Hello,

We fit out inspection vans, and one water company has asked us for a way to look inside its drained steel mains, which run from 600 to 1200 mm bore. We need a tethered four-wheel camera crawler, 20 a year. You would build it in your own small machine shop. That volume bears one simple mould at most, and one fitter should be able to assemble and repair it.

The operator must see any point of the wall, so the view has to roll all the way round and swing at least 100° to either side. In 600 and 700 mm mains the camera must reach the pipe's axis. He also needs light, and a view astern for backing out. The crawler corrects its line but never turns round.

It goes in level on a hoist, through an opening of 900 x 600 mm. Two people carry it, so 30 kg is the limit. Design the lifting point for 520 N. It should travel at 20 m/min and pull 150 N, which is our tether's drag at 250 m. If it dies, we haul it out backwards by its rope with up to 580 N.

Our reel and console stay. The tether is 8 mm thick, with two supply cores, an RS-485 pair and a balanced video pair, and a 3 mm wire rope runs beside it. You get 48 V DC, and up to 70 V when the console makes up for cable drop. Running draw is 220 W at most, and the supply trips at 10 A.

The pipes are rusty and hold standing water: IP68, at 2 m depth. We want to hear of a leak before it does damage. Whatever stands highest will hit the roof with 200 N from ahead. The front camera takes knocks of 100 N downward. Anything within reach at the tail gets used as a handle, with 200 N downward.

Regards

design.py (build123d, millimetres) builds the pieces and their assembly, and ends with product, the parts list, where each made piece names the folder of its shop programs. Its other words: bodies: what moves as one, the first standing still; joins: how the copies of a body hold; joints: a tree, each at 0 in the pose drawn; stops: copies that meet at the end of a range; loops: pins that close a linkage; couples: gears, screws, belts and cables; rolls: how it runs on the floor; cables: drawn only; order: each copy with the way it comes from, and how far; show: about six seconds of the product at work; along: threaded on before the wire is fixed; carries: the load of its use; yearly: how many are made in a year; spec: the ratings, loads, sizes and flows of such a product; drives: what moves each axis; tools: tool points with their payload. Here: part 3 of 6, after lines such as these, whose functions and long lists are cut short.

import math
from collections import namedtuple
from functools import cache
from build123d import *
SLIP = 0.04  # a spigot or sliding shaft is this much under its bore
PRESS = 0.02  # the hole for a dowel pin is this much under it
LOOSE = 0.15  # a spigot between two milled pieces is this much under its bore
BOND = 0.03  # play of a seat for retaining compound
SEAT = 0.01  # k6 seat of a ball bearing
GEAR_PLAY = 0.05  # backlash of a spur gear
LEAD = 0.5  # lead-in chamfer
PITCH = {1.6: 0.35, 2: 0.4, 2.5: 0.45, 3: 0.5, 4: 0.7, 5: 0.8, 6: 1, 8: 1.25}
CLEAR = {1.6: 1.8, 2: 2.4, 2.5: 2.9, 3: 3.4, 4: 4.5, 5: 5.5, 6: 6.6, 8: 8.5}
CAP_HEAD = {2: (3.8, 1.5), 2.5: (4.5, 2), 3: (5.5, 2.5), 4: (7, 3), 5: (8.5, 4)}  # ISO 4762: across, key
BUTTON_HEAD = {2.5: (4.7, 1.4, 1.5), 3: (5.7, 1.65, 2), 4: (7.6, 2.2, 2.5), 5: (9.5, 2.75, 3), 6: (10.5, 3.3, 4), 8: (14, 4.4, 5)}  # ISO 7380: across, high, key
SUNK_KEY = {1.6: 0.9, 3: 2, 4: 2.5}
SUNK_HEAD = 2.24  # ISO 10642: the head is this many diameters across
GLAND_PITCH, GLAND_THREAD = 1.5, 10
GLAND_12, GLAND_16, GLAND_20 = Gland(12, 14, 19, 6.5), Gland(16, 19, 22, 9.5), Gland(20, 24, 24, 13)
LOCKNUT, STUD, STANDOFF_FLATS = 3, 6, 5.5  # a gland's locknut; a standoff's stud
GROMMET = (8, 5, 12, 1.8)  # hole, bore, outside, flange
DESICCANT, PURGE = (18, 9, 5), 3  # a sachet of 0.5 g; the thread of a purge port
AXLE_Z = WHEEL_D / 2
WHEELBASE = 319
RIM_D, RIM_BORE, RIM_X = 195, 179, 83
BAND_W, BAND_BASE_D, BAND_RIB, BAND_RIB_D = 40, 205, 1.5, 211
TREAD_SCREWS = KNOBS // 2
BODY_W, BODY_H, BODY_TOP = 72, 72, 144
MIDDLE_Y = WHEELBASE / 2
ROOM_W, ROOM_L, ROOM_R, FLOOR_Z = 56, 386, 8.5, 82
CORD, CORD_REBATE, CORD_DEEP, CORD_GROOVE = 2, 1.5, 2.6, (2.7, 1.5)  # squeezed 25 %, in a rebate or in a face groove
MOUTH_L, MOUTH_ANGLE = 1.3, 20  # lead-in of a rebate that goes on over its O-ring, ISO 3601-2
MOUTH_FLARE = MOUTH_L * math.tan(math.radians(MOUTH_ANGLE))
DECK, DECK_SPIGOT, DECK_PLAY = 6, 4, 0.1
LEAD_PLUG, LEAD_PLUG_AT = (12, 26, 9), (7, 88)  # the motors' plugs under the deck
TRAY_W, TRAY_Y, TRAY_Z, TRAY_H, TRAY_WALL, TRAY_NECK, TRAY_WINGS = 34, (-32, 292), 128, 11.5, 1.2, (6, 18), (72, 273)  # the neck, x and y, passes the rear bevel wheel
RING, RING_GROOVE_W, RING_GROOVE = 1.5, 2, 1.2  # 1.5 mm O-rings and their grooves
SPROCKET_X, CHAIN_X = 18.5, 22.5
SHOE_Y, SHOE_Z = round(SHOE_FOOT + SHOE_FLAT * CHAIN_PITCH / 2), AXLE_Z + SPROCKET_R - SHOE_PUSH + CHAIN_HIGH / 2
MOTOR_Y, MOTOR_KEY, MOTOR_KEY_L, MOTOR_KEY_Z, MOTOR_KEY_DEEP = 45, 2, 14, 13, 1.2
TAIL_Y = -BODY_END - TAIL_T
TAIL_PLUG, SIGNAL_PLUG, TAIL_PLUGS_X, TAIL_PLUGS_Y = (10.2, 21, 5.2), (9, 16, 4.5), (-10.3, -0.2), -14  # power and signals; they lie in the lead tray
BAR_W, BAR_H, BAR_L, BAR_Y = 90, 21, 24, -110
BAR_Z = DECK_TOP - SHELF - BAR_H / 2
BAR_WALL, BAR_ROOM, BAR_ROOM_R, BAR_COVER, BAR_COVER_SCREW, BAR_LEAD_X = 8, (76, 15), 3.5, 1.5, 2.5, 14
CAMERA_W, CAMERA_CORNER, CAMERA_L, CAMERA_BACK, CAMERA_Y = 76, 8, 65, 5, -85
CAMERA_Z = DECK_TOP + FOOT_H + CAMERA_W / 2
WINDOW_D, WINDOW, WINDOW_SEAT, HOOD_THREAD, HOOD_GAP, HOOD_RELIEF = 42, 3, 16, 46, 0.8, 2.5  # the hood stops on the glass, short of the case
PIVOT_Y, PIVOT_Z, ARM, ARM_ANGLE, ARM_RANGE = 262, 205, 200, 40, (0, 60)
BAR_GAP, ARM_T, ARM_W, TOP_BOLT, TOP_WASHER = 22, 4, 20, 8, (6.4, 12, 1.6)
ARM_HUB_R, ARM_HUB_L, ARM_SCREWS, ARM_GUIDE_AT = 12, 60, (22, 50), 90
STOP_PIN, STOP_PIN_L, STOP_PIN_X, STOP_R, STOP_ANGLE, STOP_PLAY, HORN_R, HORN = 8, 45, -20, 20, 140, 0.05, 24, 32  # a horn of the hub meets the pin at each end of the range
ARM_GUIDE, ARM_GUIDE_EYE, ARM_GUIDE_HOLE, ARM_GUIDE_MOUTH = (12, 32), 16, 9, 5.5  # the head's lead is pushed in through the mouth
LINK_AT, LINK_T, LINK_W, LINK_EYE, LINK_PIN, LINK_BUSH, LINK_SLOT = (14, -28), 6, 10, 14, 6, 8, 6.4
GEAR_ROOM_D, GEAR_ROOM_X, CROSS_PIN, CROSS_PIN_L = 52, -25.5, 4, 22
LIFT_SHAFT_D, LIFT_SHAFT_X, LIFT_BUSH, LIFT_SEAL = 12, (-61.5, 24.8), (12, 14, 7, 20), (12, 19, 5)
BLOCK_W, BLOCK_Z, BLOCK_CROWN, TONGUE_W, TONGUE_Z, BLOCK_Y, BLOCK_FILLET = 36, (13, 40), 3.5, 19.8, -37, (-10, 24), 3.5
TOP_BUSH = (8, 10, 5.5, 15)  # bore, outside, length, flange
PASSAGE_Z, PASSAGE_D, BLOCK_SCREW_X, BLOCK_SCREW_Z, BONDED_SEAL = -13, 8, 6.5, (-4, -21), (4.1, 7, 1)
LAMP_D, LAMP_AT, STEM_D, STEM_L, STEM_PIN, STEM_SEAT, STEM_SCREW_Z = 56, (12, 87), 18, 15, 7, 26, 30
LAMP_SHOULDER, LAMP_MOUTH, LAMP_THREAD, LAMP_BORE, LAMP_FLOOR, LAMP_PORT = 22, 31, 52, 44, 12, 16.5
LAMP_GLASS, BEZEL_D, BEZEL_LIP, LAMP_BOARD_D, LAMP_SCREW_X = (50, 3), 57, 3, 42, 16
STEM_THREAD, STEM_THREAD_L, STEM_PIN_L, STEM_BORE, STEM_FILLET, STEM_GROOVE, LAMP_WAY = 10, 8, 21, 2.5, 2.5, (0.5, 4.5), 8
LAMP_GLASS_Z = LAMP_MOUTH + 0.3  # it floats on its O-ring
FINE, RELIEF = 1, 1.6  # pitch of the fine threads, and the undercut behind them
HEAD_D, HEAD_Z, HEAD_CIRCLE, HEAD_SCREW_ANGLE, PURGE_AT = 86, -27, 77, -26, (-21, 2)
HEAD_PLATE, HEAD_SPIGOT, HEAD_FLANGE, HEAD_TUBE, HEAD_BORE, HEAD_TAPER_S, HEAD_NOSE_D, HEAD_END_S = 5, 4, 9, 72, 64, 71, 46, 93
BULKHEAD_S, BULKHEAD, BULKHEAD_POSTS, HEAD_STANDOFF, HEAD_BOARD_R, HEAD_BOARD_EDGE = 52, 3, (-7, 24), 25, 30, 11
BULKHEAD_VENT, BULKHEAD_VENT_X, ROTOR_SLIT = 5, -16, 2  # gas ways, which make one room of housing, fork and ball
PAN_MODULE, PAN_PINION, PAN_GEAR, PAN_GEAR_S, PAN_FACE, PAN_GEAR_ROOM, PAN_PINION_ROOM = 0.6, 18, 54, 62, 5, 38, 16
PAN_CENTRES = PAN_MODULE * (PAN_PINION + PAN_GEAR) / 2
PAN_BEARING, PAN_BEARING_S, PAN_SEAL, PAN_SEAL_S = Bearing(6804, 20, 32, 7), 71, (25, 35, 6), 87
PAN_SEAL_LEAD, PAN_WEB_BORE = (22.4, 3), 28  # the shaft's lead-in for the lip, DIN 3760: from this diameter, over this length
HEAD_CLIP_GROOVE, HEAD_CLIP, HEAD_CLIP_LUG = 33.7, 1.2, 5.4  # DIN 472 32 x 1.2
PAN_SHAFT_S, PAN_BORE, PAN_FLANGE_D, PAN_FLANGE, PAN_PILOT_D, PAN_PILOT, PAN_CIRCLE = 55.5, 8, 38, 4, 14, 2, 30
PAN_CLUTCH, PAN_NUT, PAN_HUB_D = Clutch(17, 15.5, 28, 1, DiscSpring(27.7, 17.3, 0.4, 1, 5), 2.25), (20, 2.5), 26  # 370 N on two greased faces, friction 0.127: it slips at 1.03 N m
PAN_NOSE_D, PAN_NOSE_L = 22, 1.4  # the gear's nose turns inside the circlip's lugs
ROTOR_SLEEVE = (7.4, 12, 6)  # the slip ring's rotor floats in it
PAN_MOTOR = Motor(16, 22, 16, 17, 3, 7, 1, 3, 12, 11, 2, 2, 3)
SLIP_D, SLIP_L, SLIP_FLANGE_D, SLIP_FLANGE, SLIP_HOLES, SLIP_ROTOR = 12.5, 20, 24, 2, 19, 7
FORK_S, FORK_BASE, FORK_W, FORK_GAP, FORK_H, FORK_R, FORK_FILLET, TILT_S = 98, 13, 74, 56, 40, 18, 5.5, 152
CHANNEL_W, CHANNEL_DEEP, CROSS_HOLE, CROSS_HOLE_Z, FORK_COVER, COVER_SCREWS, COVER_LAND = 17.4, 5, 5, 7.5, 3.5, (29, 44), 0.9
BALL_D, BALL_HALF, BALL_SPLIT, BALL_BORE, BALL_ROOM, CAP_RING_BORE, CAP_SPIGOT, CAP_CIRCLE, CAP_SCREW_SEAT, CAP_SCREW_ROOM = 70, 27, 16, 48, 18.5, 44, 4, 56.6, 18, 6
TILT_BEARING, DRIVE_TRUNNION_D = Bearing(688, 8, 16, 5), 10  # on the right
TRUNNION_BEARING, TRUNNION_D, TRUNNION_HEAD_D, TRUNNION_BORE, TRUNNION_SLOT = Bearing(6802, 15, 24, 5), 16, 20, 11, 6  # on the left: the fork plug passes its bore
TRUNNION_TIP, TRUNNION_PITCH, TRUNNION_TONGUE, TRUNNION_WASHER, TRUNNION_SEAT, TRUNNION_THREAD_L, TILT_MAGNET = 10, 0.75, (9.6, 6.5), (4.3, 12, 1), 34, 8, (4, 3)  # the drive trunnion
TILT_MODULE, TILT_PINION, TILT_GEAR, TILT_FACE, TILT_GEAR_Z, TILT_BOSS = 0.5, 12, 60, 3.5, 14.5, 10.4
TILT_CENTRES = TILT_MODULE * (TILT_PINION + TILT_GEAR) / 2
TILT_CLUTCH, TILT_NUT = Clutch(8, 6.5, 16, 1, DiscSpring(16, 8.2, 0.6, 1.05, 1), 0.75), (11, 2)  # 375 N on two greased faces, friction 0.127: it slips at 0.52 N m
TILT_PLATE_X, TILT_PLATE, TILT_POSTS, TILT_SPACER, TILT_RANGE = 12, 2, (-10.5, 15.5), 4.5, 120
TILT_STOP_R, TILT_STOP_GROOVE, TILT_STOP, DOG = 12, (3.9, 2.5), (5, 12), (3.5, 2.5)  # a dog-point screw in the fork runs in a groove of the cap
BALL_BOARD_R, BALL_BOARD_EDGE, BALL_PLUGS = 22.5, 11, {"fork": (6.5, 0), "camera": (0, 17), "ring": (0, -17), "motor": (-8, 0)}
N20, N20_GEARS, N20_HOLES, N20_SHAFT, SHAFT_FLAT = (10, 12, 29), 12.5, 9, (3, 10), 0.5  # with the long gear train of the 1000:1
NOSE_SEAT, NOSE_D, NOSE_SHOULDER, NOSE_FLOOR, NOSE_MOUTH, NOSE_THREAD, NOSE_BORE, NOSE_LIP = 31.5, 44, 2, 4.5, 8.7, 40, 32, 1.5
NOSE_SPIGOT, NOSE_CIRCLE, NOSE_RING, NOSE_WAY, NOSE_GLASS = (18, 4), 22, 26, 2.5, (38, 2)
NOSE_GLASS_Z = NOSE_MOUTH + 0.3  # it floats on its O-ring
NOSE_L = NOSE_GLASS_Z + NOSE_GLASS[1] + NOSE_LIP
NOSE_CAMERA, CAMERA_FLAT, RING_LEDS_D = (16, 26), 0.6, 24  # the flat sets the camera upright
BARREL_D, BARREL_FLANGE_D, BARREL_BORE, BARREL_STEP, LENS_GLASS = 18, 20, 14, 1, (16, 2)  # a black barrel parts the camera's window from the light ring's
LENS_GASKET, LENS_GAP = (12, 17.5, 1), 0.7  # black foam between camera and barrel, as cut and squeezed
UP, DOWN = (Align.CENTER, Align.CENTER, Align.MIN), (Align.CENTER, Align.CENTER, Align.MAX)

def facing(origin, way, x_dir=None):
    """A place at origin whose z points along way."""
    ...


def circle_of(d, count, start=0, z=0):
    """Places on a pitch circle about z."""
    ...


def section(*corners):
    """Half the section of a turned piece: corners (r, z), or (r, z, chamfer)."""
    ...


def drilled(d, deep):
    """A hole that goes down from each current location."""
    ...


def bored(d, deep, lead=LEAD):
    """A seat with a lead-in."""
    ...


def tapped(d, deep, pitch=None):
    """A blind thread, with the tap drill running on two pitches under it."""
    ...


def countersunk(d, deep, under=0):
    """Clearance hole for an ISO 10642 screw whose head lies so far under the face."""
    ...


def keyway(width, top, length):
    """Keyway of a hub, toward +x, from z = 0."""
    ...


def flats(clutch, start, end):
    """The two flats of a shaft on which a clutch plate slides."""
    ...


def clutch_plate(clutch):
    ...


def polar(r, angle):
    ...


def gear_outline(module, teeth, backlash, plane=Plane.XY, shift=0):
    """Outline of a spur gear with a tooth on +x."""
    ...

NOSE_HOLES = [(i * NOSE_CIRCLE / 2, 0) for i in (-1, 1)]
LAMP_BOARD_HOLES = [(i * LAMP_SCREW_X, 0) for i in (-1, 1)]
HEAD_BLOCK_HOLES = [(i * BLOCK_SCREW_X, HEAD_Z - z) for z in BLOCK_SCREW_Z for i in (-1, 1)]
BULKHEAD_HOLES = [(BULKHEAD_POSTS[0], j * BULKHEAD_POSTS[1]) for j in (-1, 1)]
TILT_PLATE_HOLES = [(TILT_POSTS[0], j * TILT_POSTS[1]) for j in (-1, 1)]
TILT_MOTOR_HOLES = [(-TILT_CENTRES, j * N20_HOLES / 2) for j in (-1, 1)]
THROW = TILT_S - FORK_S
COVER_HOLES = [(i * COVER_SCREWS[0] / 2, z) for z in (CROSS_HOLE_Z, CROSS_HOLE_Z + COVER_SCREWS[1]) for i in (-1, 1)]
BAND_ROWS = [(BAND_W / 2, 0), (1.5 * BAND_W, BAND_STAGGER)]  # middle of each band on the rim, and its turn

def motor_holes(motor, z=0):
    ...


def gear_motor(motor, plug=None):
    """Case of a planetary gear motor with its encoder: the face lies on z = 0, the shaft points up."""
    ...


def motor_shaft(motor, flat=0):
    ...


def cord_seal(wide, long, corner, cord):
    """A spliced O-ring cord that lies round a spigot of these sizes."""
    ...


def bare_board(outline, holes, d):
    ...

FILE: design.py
def make_lift_bar():
    """x runs up the arm from the pivot; the outer face is on top."""
    with BuildPart() as bar:
        with BuildSketch():
            with Locations((ARM / 2, 0)):
                SlotCenterToCenter(ARM, ARM_W)
            Circle(LIFT_SHAFT_D / 2, mode=Mode.SUBTRACT)
            with Locations((ARM, 0)):
                Circle(TOP_BOLT / 2, mode=Mode.SUBTRACT)
        extrude(amount=ARM_T)
        with Locations(*[(x, 0, ARM_T) for x in (*ARM_SCREWS, ARM_GUIDE_AT)]):
            countersunk(4, ARM_T)
    return bar.part

def make_arm_hub():
    """The stop pin runs in the notch between its two horns."""
    raised, lowered = (STOP_ANGLE - angle for angle in ARM_RANGE[::-1])
    back = lowered + HORN + math.degrees(math.acos(ARM_HUB_R / HORN_R))
    with BuildPart() as hub:
        with BuildSketch(mode=Mode.PRIVATE) as notch:
            with BuildLine():
                Polyline(polar(STOP_R, raised), polar(2 * STOP_R, raised), polar(2 * STOP_R, lowered), polar(STOP_R, lowered))
                RadiusArc(polar(STOP_R, lowered), polar(STOP_R, raised), STOP_R)
            make_face()
            offset(amount=STOP_PIN / 2 + STOP_PLAY)
        with BuildSketch() as outline:
            with BuildLine():
                Polyline(polar(HORN_R, lowered + HORN), polar(ARM_HUB_R, back), (ARM_HUB_L - ARM_HUB_R, 0), (ARM_HUB_L - ARM_HUB_R, ARM_HUB_R), polar(HORN_R, raised - HORN))
                RadiusArc(polar(HORN_R, raised - HORN), polar(HORN_R, lowered + HORN), -HORN_R)
            make_face()
            fillet(outline.vertices().sort_by_distance(polar(HORN_R, raised - HORN))[0], ARM_HUB_R)
            with Locations(((ARM_HUB_L - ARM_HUB_R) / 2, 0)):
                SlotOverall(ARM_HUB_L + ARM_HUB_R, 2 * ARM_HUB_R)
            add(notch.sketch, mode=Mode.SUBTRACT)
        extrude(amount=BAR_GAP / 2, both=True)
        with Locations(facing((0, 0, BAR_GAP / 2), (0, 0, 1)), facing((0, 0, -BAR_GAP / 2), (0, 0, -1))):
            bored(LIFT_SHAFT_D, BAR_GAP, 0.3)
        with Locations(*[(x, 0, BAR_GAP / 2) for x in ARM_SCREWS]):
            drilled(4, BAR_GAP)
        with Locations(facing((0, STOP_R, 0), (0, 1, 0))):
            drilled(CROSS_PIN - PRESS, 2 * STOP_R)
    return hub.part


def make_cable_guide():
    """z runs up the arm, y stands off it."""
    with BuildPart() as guide:
        with BuildSketch():
            with Locations((0, ARM_GUIDE_EYE / 2)):
                RectangleRounded(BAR_GAP, ARM_GUIDE[1], 3)
        extrude(amount=ARM_GUIDE[0] / 2, both=True)
        with Locations(*[facing((0, ARM_GUIDE_EYE, k * ARM_GUIDE[0] / 2), (0, 0, k)) for k in (-1, 1)]):
            bored(ARM_GUIDE_HOLE, ARM_GUIDE[0], 1)
        with Locations((0, ARM_GUIDE_EYE)):
            Box(ARM_GUIDE_MOUTH, ARM_GUIDE_EYE, ARM_GUIDE[0], align=(Align.CENTER, Align.MIN, Align.CENTER), mode=Mode.SUBTRACT)
        with Locations(facing((BAR_GAP / 2, 0, 0), (1, 0, 0))):
            drilled(4, BAR_GAP)
    return guide.part


def make_level_link():
    with BuildPart() as link:
        with BuildSketch() as outline:
            Rectangle(ARM, LINK_W, align=(Align.MIN, Align.CENTER))
            with Locations((0, 0), (ARM, 0)):
                Circle(LINK_EYE / 2)
            fillet([v for v in outline.vertices() if abs(abs(v.Y) - LINK_W / 2) < 0.01], 10)
            with Locations((0, 0), (ARM, 0)):
                Circle(LINK_BUSH / 2, mode=Mode.SUBTRACT)
        extrude(amount=LINK_T)
    return link.part


STEM_FOOT_Z = LAMP_AT[1] - STEM_SEAT - STEM_L - STEM_PIN_L


def make_top_block():
    """The origin is the middle of the arm's top bolt."""
    (rear, front), (under, crown) = BLOCK_Y, BLOCK_Z
    with BuildPart() as block:
        with BuildSketch(Plane.XZ.offset(-front)) as outline:
            with BuildLine():
                Polyline((BLOCK_W / 2, crown - BLOCK_CROWN), (BLOCK_W / 2, under), (TONGUE_W / 2, under), (TONGUE_W / 2, TONGUE_Z), (-TONGUE_W / 2, TONGUE_Z), (-TONGUE_W / 2, under), (-BLOCK_W / 2, under),
                         (-BLOCK_W / 2, crown - BLOCK_CROWN))
                ThreePointArc((-BLOCK_W / 2, crown - BLOCK_CROWN), (0, crown), (BLOCK_W / 2, crown - BLOCK_CROWN))
            make_face()
            fillet([v for v in outline.vertices() if abs(v.Y - under) < 0.1 and abs(v.X) < BLOCK_W / 2 - 1], BLOCK_FILLET)
        extrude(amount=front - rear, dir=(0, -1, 0))
        with Locations((0, 0, LINK_AT[1] + LINK_EYE / 2 + 0.5)):
            Box(LINK_SLOT, 2 * front, -TONGUE_Z, align=DOWN, mode=Mode.SUBTRACT)
        with Locations(facing((TONGUE_W / 2, 0, 0), (1, 0, 0), (0, 1, 0))):
            drilled(TOP_BUSH[1], TONGUE_W)
            with Locations(LINK_AT):
                drilled(LINK_PIN - PRESS, TONGUE_W)
        with Locations(facing((0, rear, PASSAGE_Z), (0, -1, 0))):
            tapped(GLAND_12.thread, GLAND_THREAD + 2, GLAND_PITCH)
        with Locations(facing((0, front, PASSAGE_Z), (0, 1, 0))):
            drilled(PASSAGE_D, front - rear)
            drilled(PASSAGE_D + 2 * RING + 1, RING_GROOVE)
        with Locations(*[facing((i * BLOCK_SCREW_X, front, z), (0, 1, 0)) for i in (-1, 1) for z in BLOCK_SCREW_Z]):
            tapped(4, 8.2)
        with Locations((0, LAMP_AT[0], crown)):
            drilled(STEM_PIN, crown - STEM_FOOT_Z)  # the stem goes in with sealant
            drilled(STEM_PIN - 1, crown - PASSAGE_Z)
        with Locations(facing((-BLOCK_W / 2, LAMP_AT[0], STEM_SCREW_Z), (-1, 0, 0))):
            drilled(4, BLOCK_W / 2)
    return block.part


# ================================================================ lamp; z runs forward, y is down
def make_lamp_shell():
    r, relief, rebate = LAMP_D / 2, LAMP_THREAD / 2 - FINE, LAMP_BORE / 2 + 2
    with BuildPart() as shell:
        with BuildSketch(Plane.XZ):
            with BuildLine():
                CenterArc((0, 0), r, -90, 90)
                Polyline((r, 0), (r, LAMP_SHOULDER), (relief, LAMP_SHOULDER), (relief, LAMP_SHOULDER + 2.5), (LAMP_THREAD / 2, LAMP_SHOULDER + 2.5), (LAMP_THREAD / 2, LAMP_MOUTH - 0.7), (LAMP_THREAD / 2 - 0.7, LAMP_MOUTH),
                         (rebate, LAMP_MOUTH), (rebate, LAMP_GLASS_Z - RING_GROOVE), (LAMP_BORE / 2, LAMP_GLASS_Z - RING_GROOVE), (LAMP_BORE / 2, LAMP_FLOOR), (LAMP_WAY / 2, LAMP_FLOOR), (LAMP_WAY / 2, -4), (0, -4), (0, -r))
            make_face()
        revolve(axis=Axis.Z)
        with Locations(facing((0, STEM_SEAT, 0), (0, 1, 0))):
            Cylinder(STEM_D / 2 + 2, r, align=UP, mode=Mode.SUBTRACT)
            tapped(STEM_THREAD, STEM_THREAD_L + 1.5, FINE)  # the stem goes in with thread sealant
            drilled(LAMP_WAY - 2, STEM_SEAT)
        with Locations(facing((0, -r, LAMP_PORT), (0, -1, 0))):
            drilled(5, r - LAMP_BORE / 2 + 1)  # for the head's leak test; its screw goes in with thread sealant
        with Locations(*[(x, y, LAMP_FLOOR) for x, y in LAMP_BOARD_HOLES]):
            tapped(2.5, 5.5)
    return shell.part


def bezel(outside, thread, bore, start, mouth, glass, seat, lip):
    """A threaded ring that holds a window of diameter glass down on its O-ring."""
    with BuildPart() as ring:
        revolve(section((thread / 2, start), (outside / 2, start, LEAD), (outside / 2, seat + lip, 1.5), (bore / 2, seat + lip), (bore / 2, seat), (glass / 2 + 0.2, seat),
                        (glass / 2 + 0.2, mouth + 1), (thread / 2 + 0.3, mouth + 1), (thread / 2 + 0.3, mouth - 1.5), (thread / 2, mouth - 1.5)), Axis.Z)
    return ring.part


def make_lamp_bezel():
    return bezel(BEZEL_D, LAMP_THREAD, LAMP_BORE, LAMP_SHOULDER, LAMP_MOUTH, LAMP_GLASS[0], LAMP_GLASS_Z + LAMP_GLASS[1], BEZEL_LIP)


def make_lamp_stem():
    """z = 0 is the shoulder under the lamp. Hardened and tempered tough, for its thin neck takes the knocks on the lamp; the set screw bears in its groove."""
    pin, thread, floor = (STEM_PIN - SLIP) / 2, STEM_THREAD / 2, STEM_PIN / 2 - STEM_GROOVE[0]
    low, high = (STEM_SCREW_Z - LAMP_AT[1] + STEM_SEAT + k * STEM_GROOVE[1] / 2 for k in (-1, 1))
    with BuildPart() as stem:
        revolve(section((STEM_BORE / 2, -STEM_L - STEM_PIN_L), (pin, -STEM_L - STEM_PIN_L, 0.3), (pin, low), (floor, low), (floor, high), (pin, high), (pin, -STEM_L), (STEM_D / 2, -STEM_L, LEAD), (STEM_D / 2, 0, LEAD),
                        (thread - 0.8, 0), (thread - 0.8, 2), (thread, 2), (thread, STEM_THREAD_L, 0.7), (STEM_BORE / 2, STEM_THREAD_L)), Axis.Z)
        fillet(stem.edges().filter_by(GeomType.CIRCLE).filter_by(lambda e: abs(e.radius - pin) < 0.01).sort_by(Axis.Z)[-1], STEM_FILLET)
    return stem.part


def make_lamp_board():
    with BuildSketch() as outline:
        Circle(LAMP_BOARD_D / 2)
        Circle(2, mode=Mode.SUBTRACT)
    return bare_board(outline.sketch, LAMP_BOARD_HOLES, 2.7)


# ================================================================ head; z runs forward from the back plate, y is down
def make_head_plate():
    spigot, end = (HEAD_BORE - 0.1) / 2, HEAD_PLATE + HEAD_SPIGOT
    with BuildPart() as plate:
        revolve(section((0, 0), (HEAD_D / 2, 0, LEAD), (HEAD_D / 2, HEAD_PLATE), (spigot, HEAD_PLATE), (spigot, end, 1), (0, end)), Axis.Z)
        with Locations(*circle_of(HEAD_CIRCLE, 4, HEAD_SCREW_ANGLE, HEAD_PLATE)):
            drilled(CLEAR[3], HEAD_PLATE)
        with Locations(*[(x, y, end) for x, y in HEAD_BLOCK_HOLES]):
            drilled(CLEAR[4], end)  # a bonded seal lies under each head
        with Locations((*PURGE_AT, end)):
            drilled(PURGE, end)  # the head is purged with dry nitrogen from here to the ports of lamp and ball
        with Locations((0, HEAD_Z - PASSAGE_Z, end)):
            drilled(PASSAGE_D, end)
    return plate.part


def make_head_housing():
    step, seat, shoulder = BULKHEAD_S + BULKHEAD, PAN_BEARING.outside / 2, PAN_BEARING_S + 2 * PAN_BEARING.width
    rebate, clip = HEAD_BORE / 2 + CORD_REBATE, PAN_BEARING_S - HEAD_CLIP - 0.1
    with BuildPart() as housing:
        revolve(section((rebate + MOUTH_FLARE, HEAD_PLATE), (HEAD_D / 2, HEAD_PLATE), (HEAD_D / 2, HEAD_PLATE + HEAD_FLANGE, 1), (HEAD_TUBE / 2, HEAD_PLATE + HEAD_FLANGE), (HEAD_TUBE / 2, HEAD_TAPER_S), (HEAD_NOSE_D / 2, HEAD_END_S),
                        (PAN_SEAL[1] / 2, HEAD_END_S, LEAD), (PAN_SEAL[1] / 2, PAN_SEAL_S), (PAN_WEB_BORE / 2, PAN_SEAL_S), (PAN_WEB_BORE / 2, shoulder), (seat, shoulder), (seat, PAN_BEARING_S),
                        (HEAD_CLIP_GROOVE / 2, PAN_BEARING_S), (HEAD_CLIP_GROOVE / 2, clip), (seat, clip), (seat, PAN_GEAR_S + PAN_FACE + 0.7, 0.3), (PAN_GEAR_ROOM / 2, PAN_GEAR_S + PAN_FACE + 0.7),
                        (PAN_GEAR_ROOM / 2, step), (HEAD_BORE / 2, step), (HEAD_BORE / 2, HEAD_PLATE + CORD_DEEP), (rebate, HEAD_PLATE + CORD_DEEP), (rebate, HEAD_PLATE + MOUTH_L)), Axis.Z)
        with Locations(facing((PAN_CENTRES, 0, step), (0, 0, -1))):
            drilled(PAN_PINION_ROOM, PAN_GEAR_S + PAN_FACE + 0.7 - step)
        with Locations(*[facing((x, y, step), (0, 0, -1)) for x, y in BULKHEAD_HOLES]):
            tapped(3, 6)
        with Locations(*[p * Rot(180, 0, 0) for p in circle_of(HEAD_CIRCLE, 4, HEAD_SCREW_ANGLE, HEAD_PLATE)]):
            drilled(3, HEAD_FLANGE)
    return housing.part


def make_bulkhead():
    with BuildPart() as plate:
        with BuildSketch():
            Circle(HEAD_BORE / 2 - 0.1)
            Circle(SLIP_D / 2 + 0.25, mode=Mode.SUBTRACT)
            with Locations((BULKHEAD_VENT_X, 0)):
                Circle(BULKHEAD_VENT / 2, mode=Mode.SUBTRACT)
            with Locations(*BULKHEAD_HOLES):
                Circle(CLEAR[3] / 2, mode=Mode.SUBTRACT)
            with Locations((0, -SLIP_HOLES / 2), (0, SLIP_HOLES / 2)):
                Circle(1, mode=Mode.SUBTRACT)
            with Locations((PAN_CENTRES, 0)):
                Circle(PAN_MOTOR.boss_d / 2, mode=Mode.SUBTRACT)
                with Locations(*motor_holes(PAN_MOTOR)):
                    Circle(CLEAR[2] / 2, mode=Mode.SUBTRACT)
        extrude(amount=BULKHEAD)
    return plate.part


def make_head_board():
    with BuildSketch() as outline:
        Circle(HEAD_BOARD_R)
        with Locations((HEAD_BOARD_EDGE, 0)):
            Rectangle(HEAD_D, HEAD_D, align=(Align.MIN, Align.CENTER), mode=Mode.SUBTRACT)
    return bare_board(outline.sketch, BULKHEAD_HOLES, 3.2)


def make_pan_motor():
    return gear_motor(PAN_MOTOR)


def make_pan_motor_shaft():
    return motor_shaft(PAN_MOTOR._replace(shaft_l=PAN_GEAR_S + PAN_FACE - BULKHEAD_S), SHAFT_FLAT)


def d_pinion(module, teeth, face, shaft):
    """A gap lies on +x, and so does the flat of its bore."""
    with BuildPart() as pinion:
        extrude(gear_outline(module, teeth, GEAR_PLAY, Plane.XY.rotated((0, 0, 180 / teeth))), amount=face)
        with BuildSketch():
            Circle((shaft + SLIP) / 2)
            with Locations(((shaft + SLIP) / 2 - SHAFT_FLAT, 0)):
                Rectangle(shaft, shaft, align=(Align.MIN, Align.CENTER), mode=Mode.SUBTRACT)
        extrude(amount=face, mode=Mode.SUBTRACT)
    return pinion.part


def make_pan_pinion():
    return d_pinion(PAN_MODULE, PAN_PINION, PAN_FACE, PAN_MOTOR.shaft_d)


def make_pan_gear():
    """Free on its shaft: the clutch presses it against the bearing's inner ring."""
    length, taper = PAN_BEARING_S - PAN_GEAR_S, (PAN_HUB_D - PAN_NOSE_D) / 2
    with BuildPart() as gear:
        extrude(gear_outline(PAN_MODULE, PAN_GEAR, GEAR_PLAY), amount=PAN_FACE)
        revolve(section((0, PAN_FACE), (PAN_HUB_D / 2, PAN_FACE), (PAN_HUB_D / 2, length - PAN_NOSE_L - taper), (PAN_NOSE_D / 2, length - PAN_NOSE_L), (PAN_NOSE_D / 2, length), (0, length)), Axis.Z)
        with Locations((0, 0, length)):
            bored(PAN_CLUTCH.seat + SLIP, length, 0.3)
    return gear.part


PAN_NUT_S = PAN_GEAR_S - PAN_CLUTCH.plate - PAN_CLUTCH.fitted
PAN_SOCKET_S = BULKHEAD_S + BULKHEAD + SLIP_ROTOR + 2  # the gas passes round the end of the slip ring's rotor


def make_pan_clutch_plate():
    return clutch_plate(PAN_CLUTCH)


def make_pan_shaft():
    seat, hub, land, pilot = (PAN_BEARING.bore + SEAT) / 2, PAN_CLUTCH.seat / 2, PAN_SEAL[0] / 2, (PAN_PILOT_D - SLIP) / 2
    shoulder, flange, socket = PAN_BEARING_S + 2 * PAN_BEARING.width, FORK_S - PAN_FLANGE, PAN_SOCKET_S
    with BuildPart() as shaft:
        revolve(section((ROTOR_SLEEVE[1] / 2, PAN_SHAFT_S, 0.3), (hub, PAN_SHAFT_S, 0.3), (hub, PAN_BEARING_S + 0.2),
                        (seat, PAN_BEARING_S + 0.2, LEAD), (seat, shoulder), (PAN_SEAL_LEAD[0] / 2, shoulder), (land, shoulder + PAN_SEAL_LEAD[1]), (land, flange), (PAN_FLANGE_D / 2, flange), (PAN_FLANGE_D / 2, FORK_S),
                        (pilot, FORK_S), (pilot, FORK_S + PAN_PILOT - 0.2, 0.3), (PAN_BORE / 2, FORK_S + PAN_PILOT - 0.2), (PAN_BORE / 2, socket), (ROTOR_SLEEVE[1] / 2, socket)), Axis.Z)
        flats(PAN_CLUTCH, PAN_SHAFT_S, PAN_GEAR_S + LEAD)
        with Locations(*circle_of(PAN_CIRCLE, 4, 45, FORK_S)):
            drilled(3, PAN_FLANGE)
    return shaft.part


def make_slip_ring():
    """z = 0 is the face of its flange that lies on the bulkhead."""
    with BuildPart() as ring:
        revolve(section((0, -SLIP_L + BULKHEAD), (SLIP_D / 2, -SLIP_L + BULKHEAD, LEAD), (SLIP_D / 2, -SLIP_FLANGE), (SLIP_FLANGE_D / 2, -SLIP_FLANGE), (SLIP_FLANGE_D / 2, 0), (SLIP_D / 2, 0), (SLIP_D / 2, BULKHEAD),
                        (PAN_BORE / 2 + 0.05, BULKHEAD), (PAN_BORE / 2 + 0.05, -8), (0, -8)), Axis.Z)
        with Locations((0, -SLIP_HOLES / 2), (0, SLIP_HOLES / 2)):
            drilled(CLEAR[2], SLIP_FLANGE)
    return ring.part


def make_slip_ring_rotor():
    with BuildPart() as rotor:
        revolve(section((0, -7.8), (PAN_BORE / 2 - 0.03, -7.8), (PAN_BORE / 2 - 0.03, BULKHEAD + SLIP_ROTOR, LEAD), (0, BULKHEAD + SLIP_ROTOR)), Axis.Z)
    return rotor.part


def make_rotor_sleeve():
    with BuildPart() as sleeve:
        add(make_ring(*ROTOR_SLEEVE))
        keyway(ROTOR_SLIT, *ROTOR_SLEEVE[1:])
    return sleeve.part


def fork_side(plane=Plane.XY, inset=0):
    """A cheek of the fork, seen along the tilt axis: its base lies on y = 0."""
    lean = math.asin(FORK_R / math.hypot(THROW - FORK_BASE, FORK_H / 2)) - math.atan2(FORK_H / 2, THROW - FORK_BASE)
    touch = (FORK_R - inset) * math.cos(lean), THROW - (FORK_R - inset) * math.sin(lean)
    with BuildSketch(plane) as side:
        with BuildLine():
            Polyline(touch, (FORK_H / 2 - inset, FORK_BASE), (FORK_H / 2 - inset, inset), (inset - FORK_H / 2, inset), (inset - FORK_H / 2, FORK_BASE), (-touch[0], touch[1]))
            ThreePointArc((-touch[0], touch[1]), (0, THROW + FORK_R - inset), touch)
        make_face()
    return side.sketch


CHANNEL = (CHANNEL_W + 0.1, THROW + TRUNNION_HEAD_D / 2 + 2 - CROSS_HOLE_Z + CROSS_HOLE / 2, 3.5)
CHANNEL_Z = CROSS_HOLE_Z - CROSS_HOLE / 2 + CHANNEL[1] / 2


def channel_outline(plane=Plane.XY, out=0):
    with BuildSketch(plane) as channel:
        with Locations((0, CHANNEL_Z)):
            RectangleRounded(CHANNEL[0] + 2 * out, CHANNEL[1] + 2 * out, CHANNEL[2] + out)
    return channel.sketch


def make_fork():
    """z = 0 lies on the pan shaft's flange, x is the tilt axis. The wires run in the left cheek; the ball slides into the right one from ahead."""
    left, right = (Plane((i * FORK_W / 2, 0, 0), x_dir=(0, i, 0), z_dir=(i, 0, 0)) for i in (-1, 1))
    cheek = (FORK_W - FORK_GAP) / 2
    with BuildPart() as fork:
        extrude(fork_side(Plane.YZ), amount=FORK_W / 2, both=True)
        with BuildSketch(Plane.XZ):
            with Locations((0, FORK_BASE)):
                RectangleRounded(FORK_GAP, 2 * THROW, FORK_FILLET, align=(Align.CENTER, Align.MIN))
        extrude(amount=FORK_H, both=True, mode=Mode.SUBTRACT)
        extrude(channel_outline(left), amount=CHANNEL_DEEP, dir=-left.z_dir, mode=Mode.SUBTRACT)
        with Locations(left):
            with Locations((0, THROW, -CHANNEL_DEEP)):
                bored(TRUNNION_D, CHANNEL_DEEP)
            with Locations(*COVER_HOLES):
                tapped(2.5, 5.4)
            with Locations((0, CROSS_HOLE_Z)):
                drilled(CROSS_HOLE, FORK_W / 2)
        with BuildSketch(right):
            with Locations((0, THROW - TRUNNION_TONGUE[0] / 2 + FORK_R)):
                SlotOverall(2 * FORK_R, TRUNNION_TONGUE[1], rotation=90)
        extrude(amount=-cheek, mode=Mode.SUBTRACT)
        with Locations(right):
            with Locations((0, THROW)):
                drilled(TRUNNION_WASHER[1] + 0.2, FORK_W / 2 - TRUNNION_SEAT)
            with Locations((0, THROW - TILT_STOP_R)):
                drilled(TILT_STOP[0], cheek)
        with Locations(facing((0, 0, 0), (0, 0, -1))):
            drilled(PAN_PILOT_D, PAN_PILOT)
            drilled(PAN_PILOT_D + 2 * RING_GROOVE_W, RING_GROOVE)
            drilled(PAN_BORE, FORK_BASE - 3)
        with Locations(*circle_of(PAN_CIRCLE, 4, 45, FORK_BASE)):
            drilled(CLEAR[3], FORK_BASE)
    return fork.part


def make_fork_cover():
    """Screwed down metal to metal, with a cord in the groove round the channel."""
    with BuildPart() as cover:
        extrude(fork_side(inset=0.5), amount=FORK_COVER)
        with BuildSketch():
            add(channel_outline(out=COVER_LAND + RING_GROOVE_W + 0.1))
            add(channel_outline(out=COVER_LAND), mode=Mode.SUBTRACT)
        extrude(amount=RING_GROOVE, mode=Mode.SUBTRACT)
        with Locations(*[(x, y, FORK_COVER) for x, y in COVER_HOLES]):
            drilled(CLEAR[2.5], FORK_COVER)
    return cover.part


def make_fork_cord():
    out = COVER_LAND + 0.3
    return cord_seal(CHANNEL[0] + 2 * out, CHANNEL[1] + 2 * out, CHANNEL[2] + out, RING)


# ---------------------------------------------------------------- camera ball; z is the tilt axis, x looks forward
TRUNNION_RINGS_Z, TRUNNION_RING, DRIVE_TRUNNION_RING = (BALL_HALF - 1.7, FORK_GAP / 2 + 1.8), 13.5, 7.5  # one O-ring seals in the ball, one in the fork
TRUNNION_RELIEF, TILT_RELIEF, TILT_RELIEF_Z = 20, 12, BALL_ROOM + TILT_BEARING.width + 0.2  # they clear the bearings' inner rings
TILT_NUT_Z = TILT_GEAR_Z - TILT_CLUTCH.plate - TILT_CLUTCH.fitted
BALL_BOARD_Z = TILT_PLATE_X - TILT_SPACER
BALL_PORT = facing((0, -BALL_D / 2, 0), (0, -1, 0))


def trunnion_lands(bearing, d, *rings_z):
    """The corners of a trunnion's section from the bearing's seat over its O-ring grooves."""
    seat, shoulder, land, floor, half = (bearing.bore - 0.01) / 2, BALL_ROOM + bearing.width, (d - 0.1) / 2, d / 2 - RING_GROOVE, RING_GROOVE_W / 2
    return [(seat, shoulder), (land, shoulder), *[corner for z in rings_z for corner in ((land, z - half), (floor, z - half), (floor, z + half), (land, z + half))]]


def make_trunnion():
    """The left one: it is slid on over the ball's lead, plug and all."""
    lands, head, end = trunnion_lands(TRUNNION_BEARING, TRUNNION_D, *TRUNNION_RINGS_Z), FORK_W / 2 - CHANNEL_DEEP, FORK_W / 2 - 0.1
    with BuildPart() as trunnion:
        revolve(section((TRUNNION_BORE / 2, BALL_ROOM - LEAD), (lands[0][0], BALL_ROOM - LEAD, LEAD), *lands, (lands[-1][0], head), (TRUNNION_HEAD_D / 2, head), (TRUNNION_HEAD_D / 2, end), (TRUNNION_BORE / 2, end)), Axis.Z)
        with BuildSketch(Plane.XY.offset(head)):  # flats that lie in the fork's channel, and a slot for the wires
            with Locations((0, -CHANNEL_W), (0, CHANNEL_W)):
                Rectangle(2 * TRUNNION_HEAD_D, CHANNEL_W)
            Rectangle(2 * TRUNNION_HEAD_D, TRUNNION_SLOT)
        extrude(amount=end - head, mode=Mode.SUBTRACT)
    return trunnion.part


def make_drive_trunnion():
    """The right one: gear, clutch and the angle sensor's magnet are fitted on it in the open cap, and its tongue lies in the fork's slot."""
    lands, thread, magnet, end = trunnion_lands(TILT_BEARING, DRIVE_TRUNNION_D, TRUNNION_RINGS_Z[0]), TILT_CLUTCH.seat / 2, TILT_MAGNET[0] / 2 + 0.05, TRUNNION_SEAT - 0.3
    with BuildPart() as trunnion:
        revolve(section((0, TRUNNION_TIP + TILT_MAGNET[1]), (magnet, TRUNNION_TIP + TILT_MAGNET[1]), (magnet, TRUNNION_TIP), (thread, TRUNNION_TIP, LEAD), (thread, TILT_GEAR_Z - LEAD), (lands[0][0], TILT_GEAR_Z - LEAD), *lands,
                        (lands[-1][0], FORK_GAP / 2), (0, FORK_GAP / 2)), Axis.Z)
        with BuildSketch(Plane.XY.offset(FORK_GAP / 2)):
            SlotOverall(*[size - 0.1 for size in TRUNNION_TONGUE])
        extrude(amount=end - FORK_GAP / 2)
        flats(TILT_CLUTCH, TRUNNION_TIP, TILT_GEAR_Z + LEAD)
        with Locations((0, 0, end)):
            tapped(4, TRUNNION_THREAD_L)
    return trunnion.part


def make_tilt_clutch_plate():
    return clutch_plate(TILT_CLUTCH)


def ball_radius(z):
    return math.sqrt(BALL_D ** 2 / 4 - z ** 2)


def make_camera_ball():
    seat, lip, rebate = (TRUNNION_BEARING.outside + BOND) / 2, TRUNNION_D / 2, BALL_BORE / 2 + RING_GROOVE
    with BuildPart() as ball:
        Sphere(BALL_D / 2, rotation=(0, 0, 180))
        revolve(section((lip, -BALL_HALF, 0.3), (BALL_D, -BALL_HALF), (BALL_D, BALL_SPLIT), (rebate, BALL_SPLIT), (rebate, BALL_SPLIT - RING_GROOVE_W), (BALL_BORE / 2, BALL_SPLIT - RING_GROOVE_W), (BALL_BORE / 2, -BALL_ROOM),
                        (seat, -BALL_ROOM, 0.3), (seat, -BALL_ROOM - TRUNNION_BEARING.width), (TRUNNION_RELIEF / 2, -BALL_ROOM - TRUNNION_BEARING.width),
                        (TRUNNION_RELIEF / 2, -TILT_RELIEF_Z), (lip, -TILT_RELIEF_Z)), Axis.Z, mode=Mode.INTERSECT)
        with Locations(facing((NOSE_SEAT, 0, 0), (1, 0, 0), (0, 1, 0))):
            Cylinder(BALL_D / 2, BALL_D, align=UP, mode=Mode.SUBTRACT)
            drilled(NOSE_SPIGOT[0], NOSE_SEAT / 2)
            with Locations(*NOSE_HOLES):
                tapped(2, 6.7)
        with BuildSketch(Plane.YZ.offset(NOSE_SEAT)):  # a notch for the light ring's lead
            with Locations((0, -NOSE_CIRCLE / 4)):
                SlotOverall(NOSE_CIRCLE / 2 + NOSE_WAY, NOSE_WAY + 1, rotation=90)
        extrude(amount=-NOSE_SEAT / 2, mode=Mode.SUBTRACT)
        with Locations(*circle_of(CAP_CIRCLE, 4, 45, BALL_SPLIT)):
            tapped(2.5, 6.8)
        with Locations(BALL_PORT):
            drilled(PURGE, (BALL_D - BALL_BORE) / 2 + 1)
    return ball.part


def make_ball_cap():
    seat, lip, spigot, start = (TILT_BEARING.outside + BOND) / 2, DRIVE_TRUNNION_D / 2, (BALL_BORE - LOOSE) / 2, BALL_SPLIT - CAP_SPIGOT
    with BuildPart() as cap:
        with BuildSketch(Plane.XZ):
            with BuildLine():
                RadiusArc((ball_radius(BALL_SPLIT), BALL_SPLIT), (ball_radius(BALL_HALF), BALL_HALF), -BALL_D / 2)
                Polyline((ball_radius(BALL_HALF), BALL_HALF), (lip + 0.3, BALL_HALF), (lip, BALL_HALF - 0.3), (lip, TILT_RELIEF_Z), (TILT_RELIEF / 2, TILT_RELIEF_Z), (TILT_RELIEF / 2, BALL_ROOM + TILT_BEARING.width),
                         (seat, BALL_ROOM + TILT_BEARING.width), (seat, BALL_ROOM + 0.3),
                         (seat + 0.3, BALL_ROOM), (CAP_RING_BORE / 2, BALL_ROOM), (CAP_RING_BORE / 2, start), (spigot - LEAD, start), (spigot, start + LEAD), (spigot, BALL_SPLIT), (ball_radius(BALL_SPLIT), BALL_SPLIT))
            make_face()
        revolve(axis=Axis.Z)
        with Locations(*circle_of(CAP_CIRCLE, 4, 45, CAP_SCREW_SEAT)):
            drilled(CLEAR[2.5], CAP_SCREW_SEAT - BALL_SPLIT)
            Cylinder(CAP_SCREW_ROOM / 2, BALL_HALF, align=UP, mode=Mode.SUBTRACT)
        with Locations(*[facing((x, y, BALL_ROOM), (0, 0, -1)) for x, y in TILT_PLATE_HOLES]):
            tapped(2, 4.3)
        with Locations(facing((-TILT_CENTRES, 0, BALL_ROOM), (0, 0, -1))):
            drilled(N20_SHAFT[0] + 1, TILT_PLATE_X + N20_SHAFT[1] + 0.5 - BALL_ROOM)
        swing = TILT_RANGE - math.degrees((TILT_STOP_GROOVE[0] - DOG[0] - STOP_PLAY) / 2 / TILT_STOP_R)
        with BuildSketch(Plane.XY.offset(BALL_HALF)):
            with BuildLine(mode=Mode.PRIVATE) as path:
                CenterArc((0, 0), TILT_STOP_R, 180 - swing, 2 * swing)
            SlotArc(path.edge(), TILT_STOP_GROOVE[0])
        extrude(amount=-TILT_STOP_GROOVE[1], mode=Mode.SUBTRACT)
    return cap.part


def make_tilt_plate():
    with BuildPart() as plate:
        with BuildSketch() as outline:
            Circle(CAP_RING_BORE / 2 - 0.2)
            with Locations((TILT_POSTS[0] + 3.5, 0)):
                Rectangle(BALL_D, BALL_D, align=(Align.MIN, Align.CENTER), mode=Mode.SUBTRACT)
            fillet(outline.vertices().filter_by_position(Axis.X, TILT_POSTS[0], 0), 1.5)
            Circle(TILT_CLUTCH.plate_d / 2 + 1, mode=Mode.SUBTRACT)
            with Locations(*TILT_PLATE_HOLES):
                Circle(CLEAR[2] / 2, mode=Mode.SUBTRACT)
            with Locations((-TILT_CENTRES, 0)):
                Circle(2.05, mode=Mode.SUBTRACT)
        extrude(amount=TILT_PLATE)
        with Locations(*[(x, y, TILT_PLATE) for x, y in TILT_MOTOR_HOLES]):
            countersunk(1.6, TILT_PLATE)
    return plate.part


def make_tilt_motor():
    thick, wide, long = N20
    with BuildPart() as motor:
        Box(thick, wide, N20_GEARS, align=DOWN)  # gear train
        with BuildSketch(Plane.XY.offset(-N20_GEARS)):
            Circle(wide / 2)
            Rectangle(thick, wide, mode=Mode.INTERSECT)
        extrude(amount=-15)
        Cylinder(2.5, long, align=DOWN)  # end boss, between the terminals
        Cylinder(2, 0.8, align=UP)
        with Locations((0, 0, 0.8)):
            drilled(N20_SHAFT[0] + 0.06, 5)
        with Locations((0, -N20_HOLES / 2), (0, N20_HOLES / 2)):
            drilled(1.6, 2.6)
    return motor.part


def make_tilt_motor_shaft():
    return motor_shaft(PAN_MOTOR._replace(shaft_d=N20_SHAFT[0], shaft_l=N20_SHAFT[1], boss_l=-0.5, deep=4.5), SHAFT_FLAT)


def make_tilt_pinion():
    return d_pinion(TILT_MODULE, TILT_PINION, TILT_FACE, N20_SHAFT[0])

def make_tilt_gear():
    """Free on its trunnion: the clutch presses its boss against the bearing's inner ring."""
    length = BALL_ROOM - TILT_GEAR_Z
    with BuildPart() as gear:
        extrude(gear_outline(TILT_MODULE, TILT_GEAR, GEAR_PLAY), amount=TILT_FACE)
        Cylinder(TILT_BOSS / 2, length, align=UP)
        with Locations((0, 0, length)):
            bored(TILT_CLUTCH.seat + SLIP, length, 0.2)
    return gear.part


def make_ball_board():
    """Its back looks at the trunnion's magnet."""
    with BuildSketch() as outline:
        Circle(BALL_BOARD_R)
        with Locations((BALL_BOARD_EDGE, 0)):
            Rectangle(BALL_D, BALL_D, align=(Align.MIN, Align.CENTER), mode=Mode.SUBTRACT)
        with Locations((N20[0] / 2 + 1 - TILT_CENTRES, 0)):
            RectangleRounded(BALL_D, N20[1] + 2, 1, align=(Align.MAX, Align.CENTER), mode=Mode.SUBTRACT)
    return bare_board(outline.sketch, TILT_PLATE_HOLES, 2.2)


def camera_section(play):
    """The bullet camera's outline, with its flat on +y."""
    with BuildSketch() as outline:
        Circle(NOSE_CAMERA[0] / 2 + play)
        with Locations((0, NOSE_CAMERA[0] / 2 - CAMERA_FLAT + play)):
            Rectangle(NOSE_D, NOSE_D, align=(Align.CENTER, Align.MIN), mode=Mode.SUBTRACT)
        fillet(outline.vertices().group_by(Axis.Y)[-1], 4)
    return outline.sketch


def make_lens_nose():
    """z runs outward from its seat on the ball, where two screws clock it. It holds the camera, and round it the light ring."""
    spigot, thread, rebate, groove = (NOSE_SPIGOT[0] - LOOSE) / 2, NOSE_THREAD / 2, NOSE_BORE / 2 + RING_GROOVE_W, (NOSE_RING + RING) / 2
    with BuildPart() as nose:
        revolve(section((0, -NOSE_SPIGOT[1]), (spigot, -NOSE_SPIGOT[1], 0.3), (spigot, 0), (NOSE_D / 2, 0, LEAD), (NOSE_D / 2, NOSE_SHOULDER), (thread - FINE, NOSE_SHOULDER), (thread - FINE, NOSE_SHOULDER + RELIEF),
                        (thread, NOSE_SHOULDER + RELIEF), (thread, NOSE_MOUTH, 0.7), (rebate, NOSE_MOUTH), (rebate, NOSE_GLASS_Z - RING_GROOVE), (NOSE_BORE / 2, NOSE_GLASS_Z - RING_GROOVE), (NOSE_BORE / 2, NOSE_FLOOR),
                        (0, NOSE_FLOOR)), Axis.Z)
        extrude(camera_section(0), amount=NOSE_L, both=True, mode=Mode.SUBTRACT)
        with BuildSketch():
            Circle(groove + RING_GROOVE_W / 2)
            Circle(groove - RING_GROOVE_W / 2, mode=Mode.SUBTRACT)
        extrude(amount=RING_GROOVE, mode=Mode.SUBTRACT)
        with Locations(*[(x, y, NOSE_FLOOR) for x, y in NOSE_HOLES]):
            drilled(2.2, NOSE_FLOOR)
        with Locations((0, -NOSE_CIRCLE / 2, NOSE_FLOOR)):
            drilled(NOSE_WAY, NOSE_FLOOR)
    return nose.part


def make_nose_bezel():
    return bezel(NOSE_D, NOSE_THREAD, NOSE_BORE, NOSE_SHOULDER, NOSE_MOUTH, NOSE_GLASS[0], NOSE_GLASS_Z + NOSE_GLASS[1], NOSE_LIP)


def make_lens_barrel():
    """Bonded through the ring window, with the camera's own window bonded in it; the water presses both onto their shoulders. z = 0 is the ring window's inner face."""
    tube, seat, glass, end = (BARREL_D - 0.1) / 2, (LENS_GLASS[0] + 0.1) / 2, NOSE_GLASS[1], NOSE_GLASS[1] + NOSE_LIP
    with BuildPart() as barrel:
        revolve(section((BARREL_BORE / 2, 0), (tube, 0, 0.3), (tube, glass), (BARREL_FLANGE_D / 2, glass), (BARREL_FLANGE_D / 2, end, LEAD), (seat, end, 0.3), (seat, BARREL_STEP), (BARREL_BORE / 2, BARREL_STEP)), Axis.Z)
    return barrel.part


def make_lens_gasket():
    return make_ring(*LENS_GASKET)


def make_ring_board():
    with BuildSketch() as outline:
        Circle(NOSE_BORE / 2 - 0.2)
        Circle(NOSE_CAMERA[0] / 2 + 0.2, mode=Mode.SUBTRACT)
        with Locations((0, -NOSE_CIRCLE / 2)):
            Circle(NOSE_WAY / 2, mode=Mode.SUBTRACT)
    return bare_board(outline.sketch, NOSE_HOLES, 2.2)


def make_front_camera():
    r, length = NOSE_CAMERA[0] / 2, NOSE_CAMERA[1]
    with BuildPart() as camera:
        revolve(section((0, -length), (r, -length, LEAD), (r, 0), (5, 0), (3, -2), (0, -1.5)), Axis.Z)
        extrude(camera_section(-0.05), amount=-length, mode=Mode.INTERSECT)
    return camera.part


# ================================================================ standard parts
def hex_socket(key, deep):
    """The recess for a key, down from each current location."""
    with BuildPart(mode=Mode.PRIVATE) as recess:
        with BuildSketch():
            RegularPolygon(key / 2, 6, major_radius=False)
        extrude(amount=-deep)
    add(recess.part, mode=Mode.SUBTRACT)


def make_cap_screw(d, length):
    across, key = CAP_HEAD[d]
    with BuildPart() as screw:
        revolve(section((0, -length), (d / 2, -length, 0.1 * d), (d / 2, 0), (across / 2, 0), (across / 2, d, 0.1 * d), (0, d)), Axis.Z)
        with Locations((0, 0, d)):
            hex_socket(key, 0.55 * d)
    return screw.part


def make_button_screw(d, length):
    across, high, key = BUTTON_HEAD[d]
    with BuildPart() as screw:
        with BuildSketch(Plane.XZ):
            with BuildLine():
                Polyline((0.65 * key, high), (0, high), (0, -length), (0.4 * d, -length), (d / 2, 0.1 * d - length), (d / 2, 0), (across / 2, 0), (across / 2, 0.15 * high))
                SagittaArc((across / 2, 0.15 * high), (0.65 * key, high), -0.12 * high)
            make_face()
        revolve(axis=Axis.Z)
        with Locations((0, 0, high)):
            hex_socket(key, 0.65 * high)
    return screw.part


def make_sunk_screw(d, length):
    head = (SUNK_HEAD - 1) * d / 2
    with BuildPart() as screw:
        revolve(section((0, -length), (d / 2, -length, 0.1 * d), (d / 2, -head), (SUNK_HEAD * d / 2, 0), (0, 0)), Axis.Z)
        hex_socket(SUNK_KEY[d], 0.7 * head)
    return screw.part


def make_set_screw(d, length):
    with BuildPart() as screw:
        revolve(section((0, -length), (d / 2, -length, 0.12 * d), (d / 2, 0), (0, 0)), Axis.Z)
        hex_socket(d / 2, d / 2)
    return screw.part


def make_dog_screw(d, length):
    """ISO 4028."""
    with BuildPart() as screw:
        revolve(section((0, -length), (DOG[0] / 2, -length, 0.2), (DOG[0] / 2, DOG[1] - length), (d / 2, DOG[1] - length, 0.1 * d), (d / 2, 0), (0, 0)), Axis.Z)
        hex_socket(d / 2, d / 2)
    return screw.part


def make_hex_screw(d, length, across, high):
    with BuildPart() as screw:
        add(make_nut(d, across, high))
        revolve(section((0, -length), (d / 2, -length, 0.12 * d), (d / 2, high), (0, high)), Axis.Z)
    return screw.part


def make_shoulder_screw(d, length):
    """ISO 7379, with an M6 thread; z = 0 is its shoulder."""
    with BuildPart() as screw:
        revolve(section((0, -11), (3, -11, 0.6), (3, -2.6), (2.3, -2.6), (2.3, 0), (d / 2 - 0.01, 0, 0.3), (d / 2 - 0.01, length), (6.5, length), (6.5, length + 5.5, LEAD), (0, length + 5.5)), Axis.Z)
        with Locations((0, 0, length + 5.5)):
            hex_socket(4, 3.3)
    return screw.part


def make_disc_spring(spring, high=None):
    """Its rim lies on z = 0. The thin ones are drawn free, so they reach into what presses them."""
    high = high or spring.free
    with BuildPart() as cone:
        revolve(section((spring.outside / 2, 0), (spring.outside / 2, spring.thick), (spring.bore / 2, high), (spring.bore / 2, high - spring.thick)), Axis.Z)
    return cone.part


def make_nut(d, across, high, insert=0):
    with BuildPart() as nut:
        with BuildSketch():
            RegularPolygon(across / 2, 6, major_radius=False)
        extrude(amount=high)
        revolve(section((0, 0), (across / 2, 0), (0.6 * across, 0.06 * across), (0.6 * across, high - 0.06 * across), (across / 2, high), (0, high)), Axis.Z, mode=Mode.INTERSECT)
        if insert:
            revolve(section((0, high), (0.47 * across, high), (0.47 * across, high + insert, 0.9), (0, high + insert)), Axis.Z)
        Cylinder(d / 2, high + insert, align=UP, mode=Mode.SUBTRACT)
    return nut.part


def make_ring(bore, outside, length):
    """Washer, spacer, sleeve or wrapped bush."""
    with BuildPart() as ring:
        Cylinder(outside / 2, length, align=UP)
        Cylinder(bore / 2, length, align=UP, mode=Mode.SUBTRACT)
    return ring.part


def make_disc(d, thick, edge=0.2):
    """Window, magnet or dowel pin."""
    with BuildPart() as disc:
        Cylinder(d / 2, thick, align=UP)
        chamfer(disc.edges().filter_by(GeomType.CIRCLE), edge)
    return disc.part


def make_pull_dowel(d, length):
    """ISO 8733: the thread in its top draws it out of a blind hole."""
    with BuildPart() as dowel:
        add(make_disc(d, length, 0.6))
        with Locations((0, 0, length)):
            drilled(d // 2 + 1, d)
    return dowel.part


def make_standoff(length):
    with BuildPart() as standoff:
        Cylinder(0.59 * STANDOFF_FLATS, length, align=UP)
        chamfer(standoff.edges().filter_by(GeomType.CIRCLE), 0.08 * STANDOFF_FLATS)
        with BuildSketch():
            RegularPolygon(STANDOFF_FLATS / 2, 6, major_radius=False, rotation=30)
        extrude(amount=length, mode=Mode.INTERSECT)
        with Locations((0, 0, length)):
            drilled(3, STUD)
        Cylinder(1.5 - 0.65 * PITCH[3], 1.5 * PITCH[3], align=DOWN)  # undercut
        with Locations((0, 0, -1.5 * PITCH[3])):
            Cylinder(1.5, STUD - 1.5 * PITCH[3], align=DOWN)
        chamfer(standoff.edges().group_by(Axis.Z)[0], 0.6 * PITCH[3])
    return standoff.part


def make_o_ring(bore, cord):
    with BuildPart() as ring:
        Torus((bore + cord) / 2, cord / 2)
    return ring.part


def ball_track(bearing, play=0):
    """The room that the balls run in."""
    with BuildPart() as track:
        with Locations((0, 0, bearing.width / 2)):
            Torus((bearing.bore + bearing.outside) / 4, (bearing.outside - bearing.bore) / 7 + play)
    return track.part


def make_inner_ring(bearing, thrust=False):
    """thrust: the bearing carries end load, and its raceway is drawn."""
    with BuildPart() as ring:
        add(make_ring(bearing.bore, 0.68 * bearing.bore + 0.32 * bearing.outside, bearing.width))
        if thrust:
            add(ball_track(bearing, 0.02), mode=Mode.SUBTRACT)
    return ring.part


def make_outer_ring(bearing, thrust=False):
    """With the balls and shields."""
    inside = 0.34 * bearing.bore + 0.16 * bearing.outside + 0.05
    with BuildPart() as ring:
        revolve(section((inside, 0.3), (0.42 * bearing.outside, 0.3), (0.42 * bearing.outside, 0), (bearing.outside / 2, 0, 0.3), (bearing.outside / 2, bearing.width, 0.3), (0.42 * bearing.outside, bearing.width),
                        (0.42 * bearing.outside, bearing.width - 0.3), (inside, bearing.width - 0.3)), Axis.Z)
        if thrust:
            add(ball_track(bearing))
    return ring.part


def make_lip_seal(shaft, outside, width):
    """The open side, with the lip, is up."""
    r, room = shaft / 2, (outside - shaft) / 2
    corners = [(0.93, 0), (1, 0.1), (1, 0.9), (0.93, 1), (0.72, 1), (0.72, 0.28), (0.34, 0.28), (0.42, 0.85), (0.25, 0.95), (0, 0.72), (0.2, 0.28), (0.22, 0)]
    with BuildPart() as seal:
        revolve(section(*[(r + a * room, b * width) for a, b in corners]), Axis.Z)
    return seal.part


def make_flanged_bush(bore, outside, length, flange):
    with BuildPart() as bush:
        revolve(section((bore / 2 + 0.02, 1 - length), (outside / 2, 1 - length, LEAD), (outside / 2, 0), (flange / 2, 0), (flange / 2, 0.9), (bore / 2 + 0.02, 0.9)), Axis.Z)
    return bush.part


def make_key(width, length):
    with BuildPart() as key:
        with BuildSketch():
            SlotOverall(length, width)
        extrude(amount=width)
    return key.part


def make_square_key(width, length):
    with BuildPart() as key:
        Box(length, width, width, align=UP)
    return key.part


def make_circlip(groove, thick, wide, lug):
    """Sprung into its groove; wide and lug are negative for a bore."""
    with BuildPart() as clip:
        with BuildSketch():
            for reach, start, sweep_by in ((wide, -70, 320), (lug, -80, 22), (lug, 238, 22)):
                with BuildLine():
                    inner, outer = (CenterArc((0, 0), r, start, sweep_by) for r in (groove / 2, groove / 2 + reach))
                    Line(inner @ 0, outer @ 0)
                    Line(inner @ 1, outer @ 1)
                make_face()
            with Locations(*[polar(groove / 2 + 0.62 * lug, a) for a in (-69, 249)]):
                Circle(0.2 * abs(lug), mode=Mode.SUBTRACT)
        extrude(amount=thick, dir=(0, 0, 1))
    return clip.part


def make_gland(gland):
    """The hexagon seats on z = 0."""
    with BuildPart() as body:
        revolve(section((0, -GLAND_THREAD), (gland.thread / 2, -GLAND_THREAD, 0.8), (gland.thread / 2, 0), (gland.flats / 2 - 0.5, 0), (gland.flats / 2 - 0.5, gland.high, 1.5), (0, gland.high)), Axis.Z)
        for z, high in ((0, 4), (7, gland.high - 11)):
            with BuildSketch(Plane.XY.offset(z)):
                RegularPolygon(gland.flats / 2, 6, major_radius=False)
            extrude(amount=high)
        with Locations((0, 0, gland.high)):
            drilled(gland.cable + 0.4, gland.high + GLAND_THREAD)
    return body.part


def make_grommet():
    """The panel lies under z = 0."""
    hole, bore, outside, flange = GROMMET
    with BuildPart() as grommet:
        with Locations((0, 0, flange / 2), (0, 0, -BAR_COVER - flange / 2)):
            Cylinder(outside / 2, flange)
        fillet(grommet.edges(), 0.4 * flange)
        Cylinder(hole / 2, BAR_COVER, align=DOWN)
        with Locations((0, 0, flange)):
            drilled(bore, BAR_COVER + 2 * flange)
        fillet(grommet.edges().filter_by(GeomType.CIRCLE).filter_by(lambda e: abs(e.radius - bore / 2) < 0.01), 0.2 * flange)
    return grommet.part


# ================================================================ where the pieces stand
def up(z):
    return Pos(0, 0, z)


def at(place, points, z=0):
    return [place * Pos(x, y, z) for x, y in points]


def on(frames, places):
    return [frame * place for frame in frames for place in places]


FLIP = Rot(180, 0, 0)
FORWARD = facing((0, 0, 0), (0, 1, 0), (1, 0, 0))  # z forward, y down
ASTERN = facing((0, 0, 0), (0, -1, 0), (1, 0, 0))  # z astern, y up

# The left side is the right side turned about the middle of the body.
SIDES = [Location(), Pos(0, MIDDLE_Y) * Rot(0, 0, 180) * Pos(0, -MIDDLE_Y)]
CORNERS = ("right rear", "right front", "left front", "left rear")
AXLES = on(SIDES, [Pos(0, y, AXLE_Z) * Rot(0, 90, 0) for y in (0, WHEELBASE)])
DRIVE_AXLES, IDLE_AXLES = AXLES[::2], AXLES[1::2]
BANDS = [axle * up(RIM_X + z) * Rot(0 if k < 2 else 180, 0, 0) * Rot(0, 0, turn if k < 2 else -turn) for k, axle in enumerate(AXLES) for z, turn in BAND_ROWS]
TREAD_SCREW_PLACES = on(BANDS, [p * Rot(0, 90, 0) for p in circle_of(BAND_BASE_D - 0.6, TREAD_SCREWS)])
MOTORS = on(SIDES, [Pos(0, MOTOR_Y, AXLE_Z) * ASTERN])
PINIONS = on(SIDES, [up(AXLE_Z) * FORWARD])
DECK_AT = Pos(0, MIDDLE_Y, BODY_TOP)
SHOES = [Pos(i * CHAIN_X, SHOE_Y, SHOE_Z) for i in (1, -1)]
RAILS = [Pos(i * CHAIN_X, MIDDLE_Y, FLOOR_Z) for i in (1, -1)]
MOTOR_PLUGS = [Pos(i * LEAD_PLUG_AT[0], LEAD_PLUG_AT[1], BODY_TOP - DECK_SPIGOT) * FLIP for i in (1, -1)]
TAIL_PLUGS = [Pos(x, TAIL_PLUGS_Y, TRAY_Z + TRAY_WALL) for x in TAIL_PLUGS_X]

TAIL = Pos(0, TAIL_Y) * ASTERN
BAR = Pos(0, BAR_Y, BAR_Z) * FORWARD
CAMERA = Pos(0, CAMERA_Y, CAMERA_Z) * FORWARD
HOOD = CAMERA * up(-HOOD_GAP) * FLIP
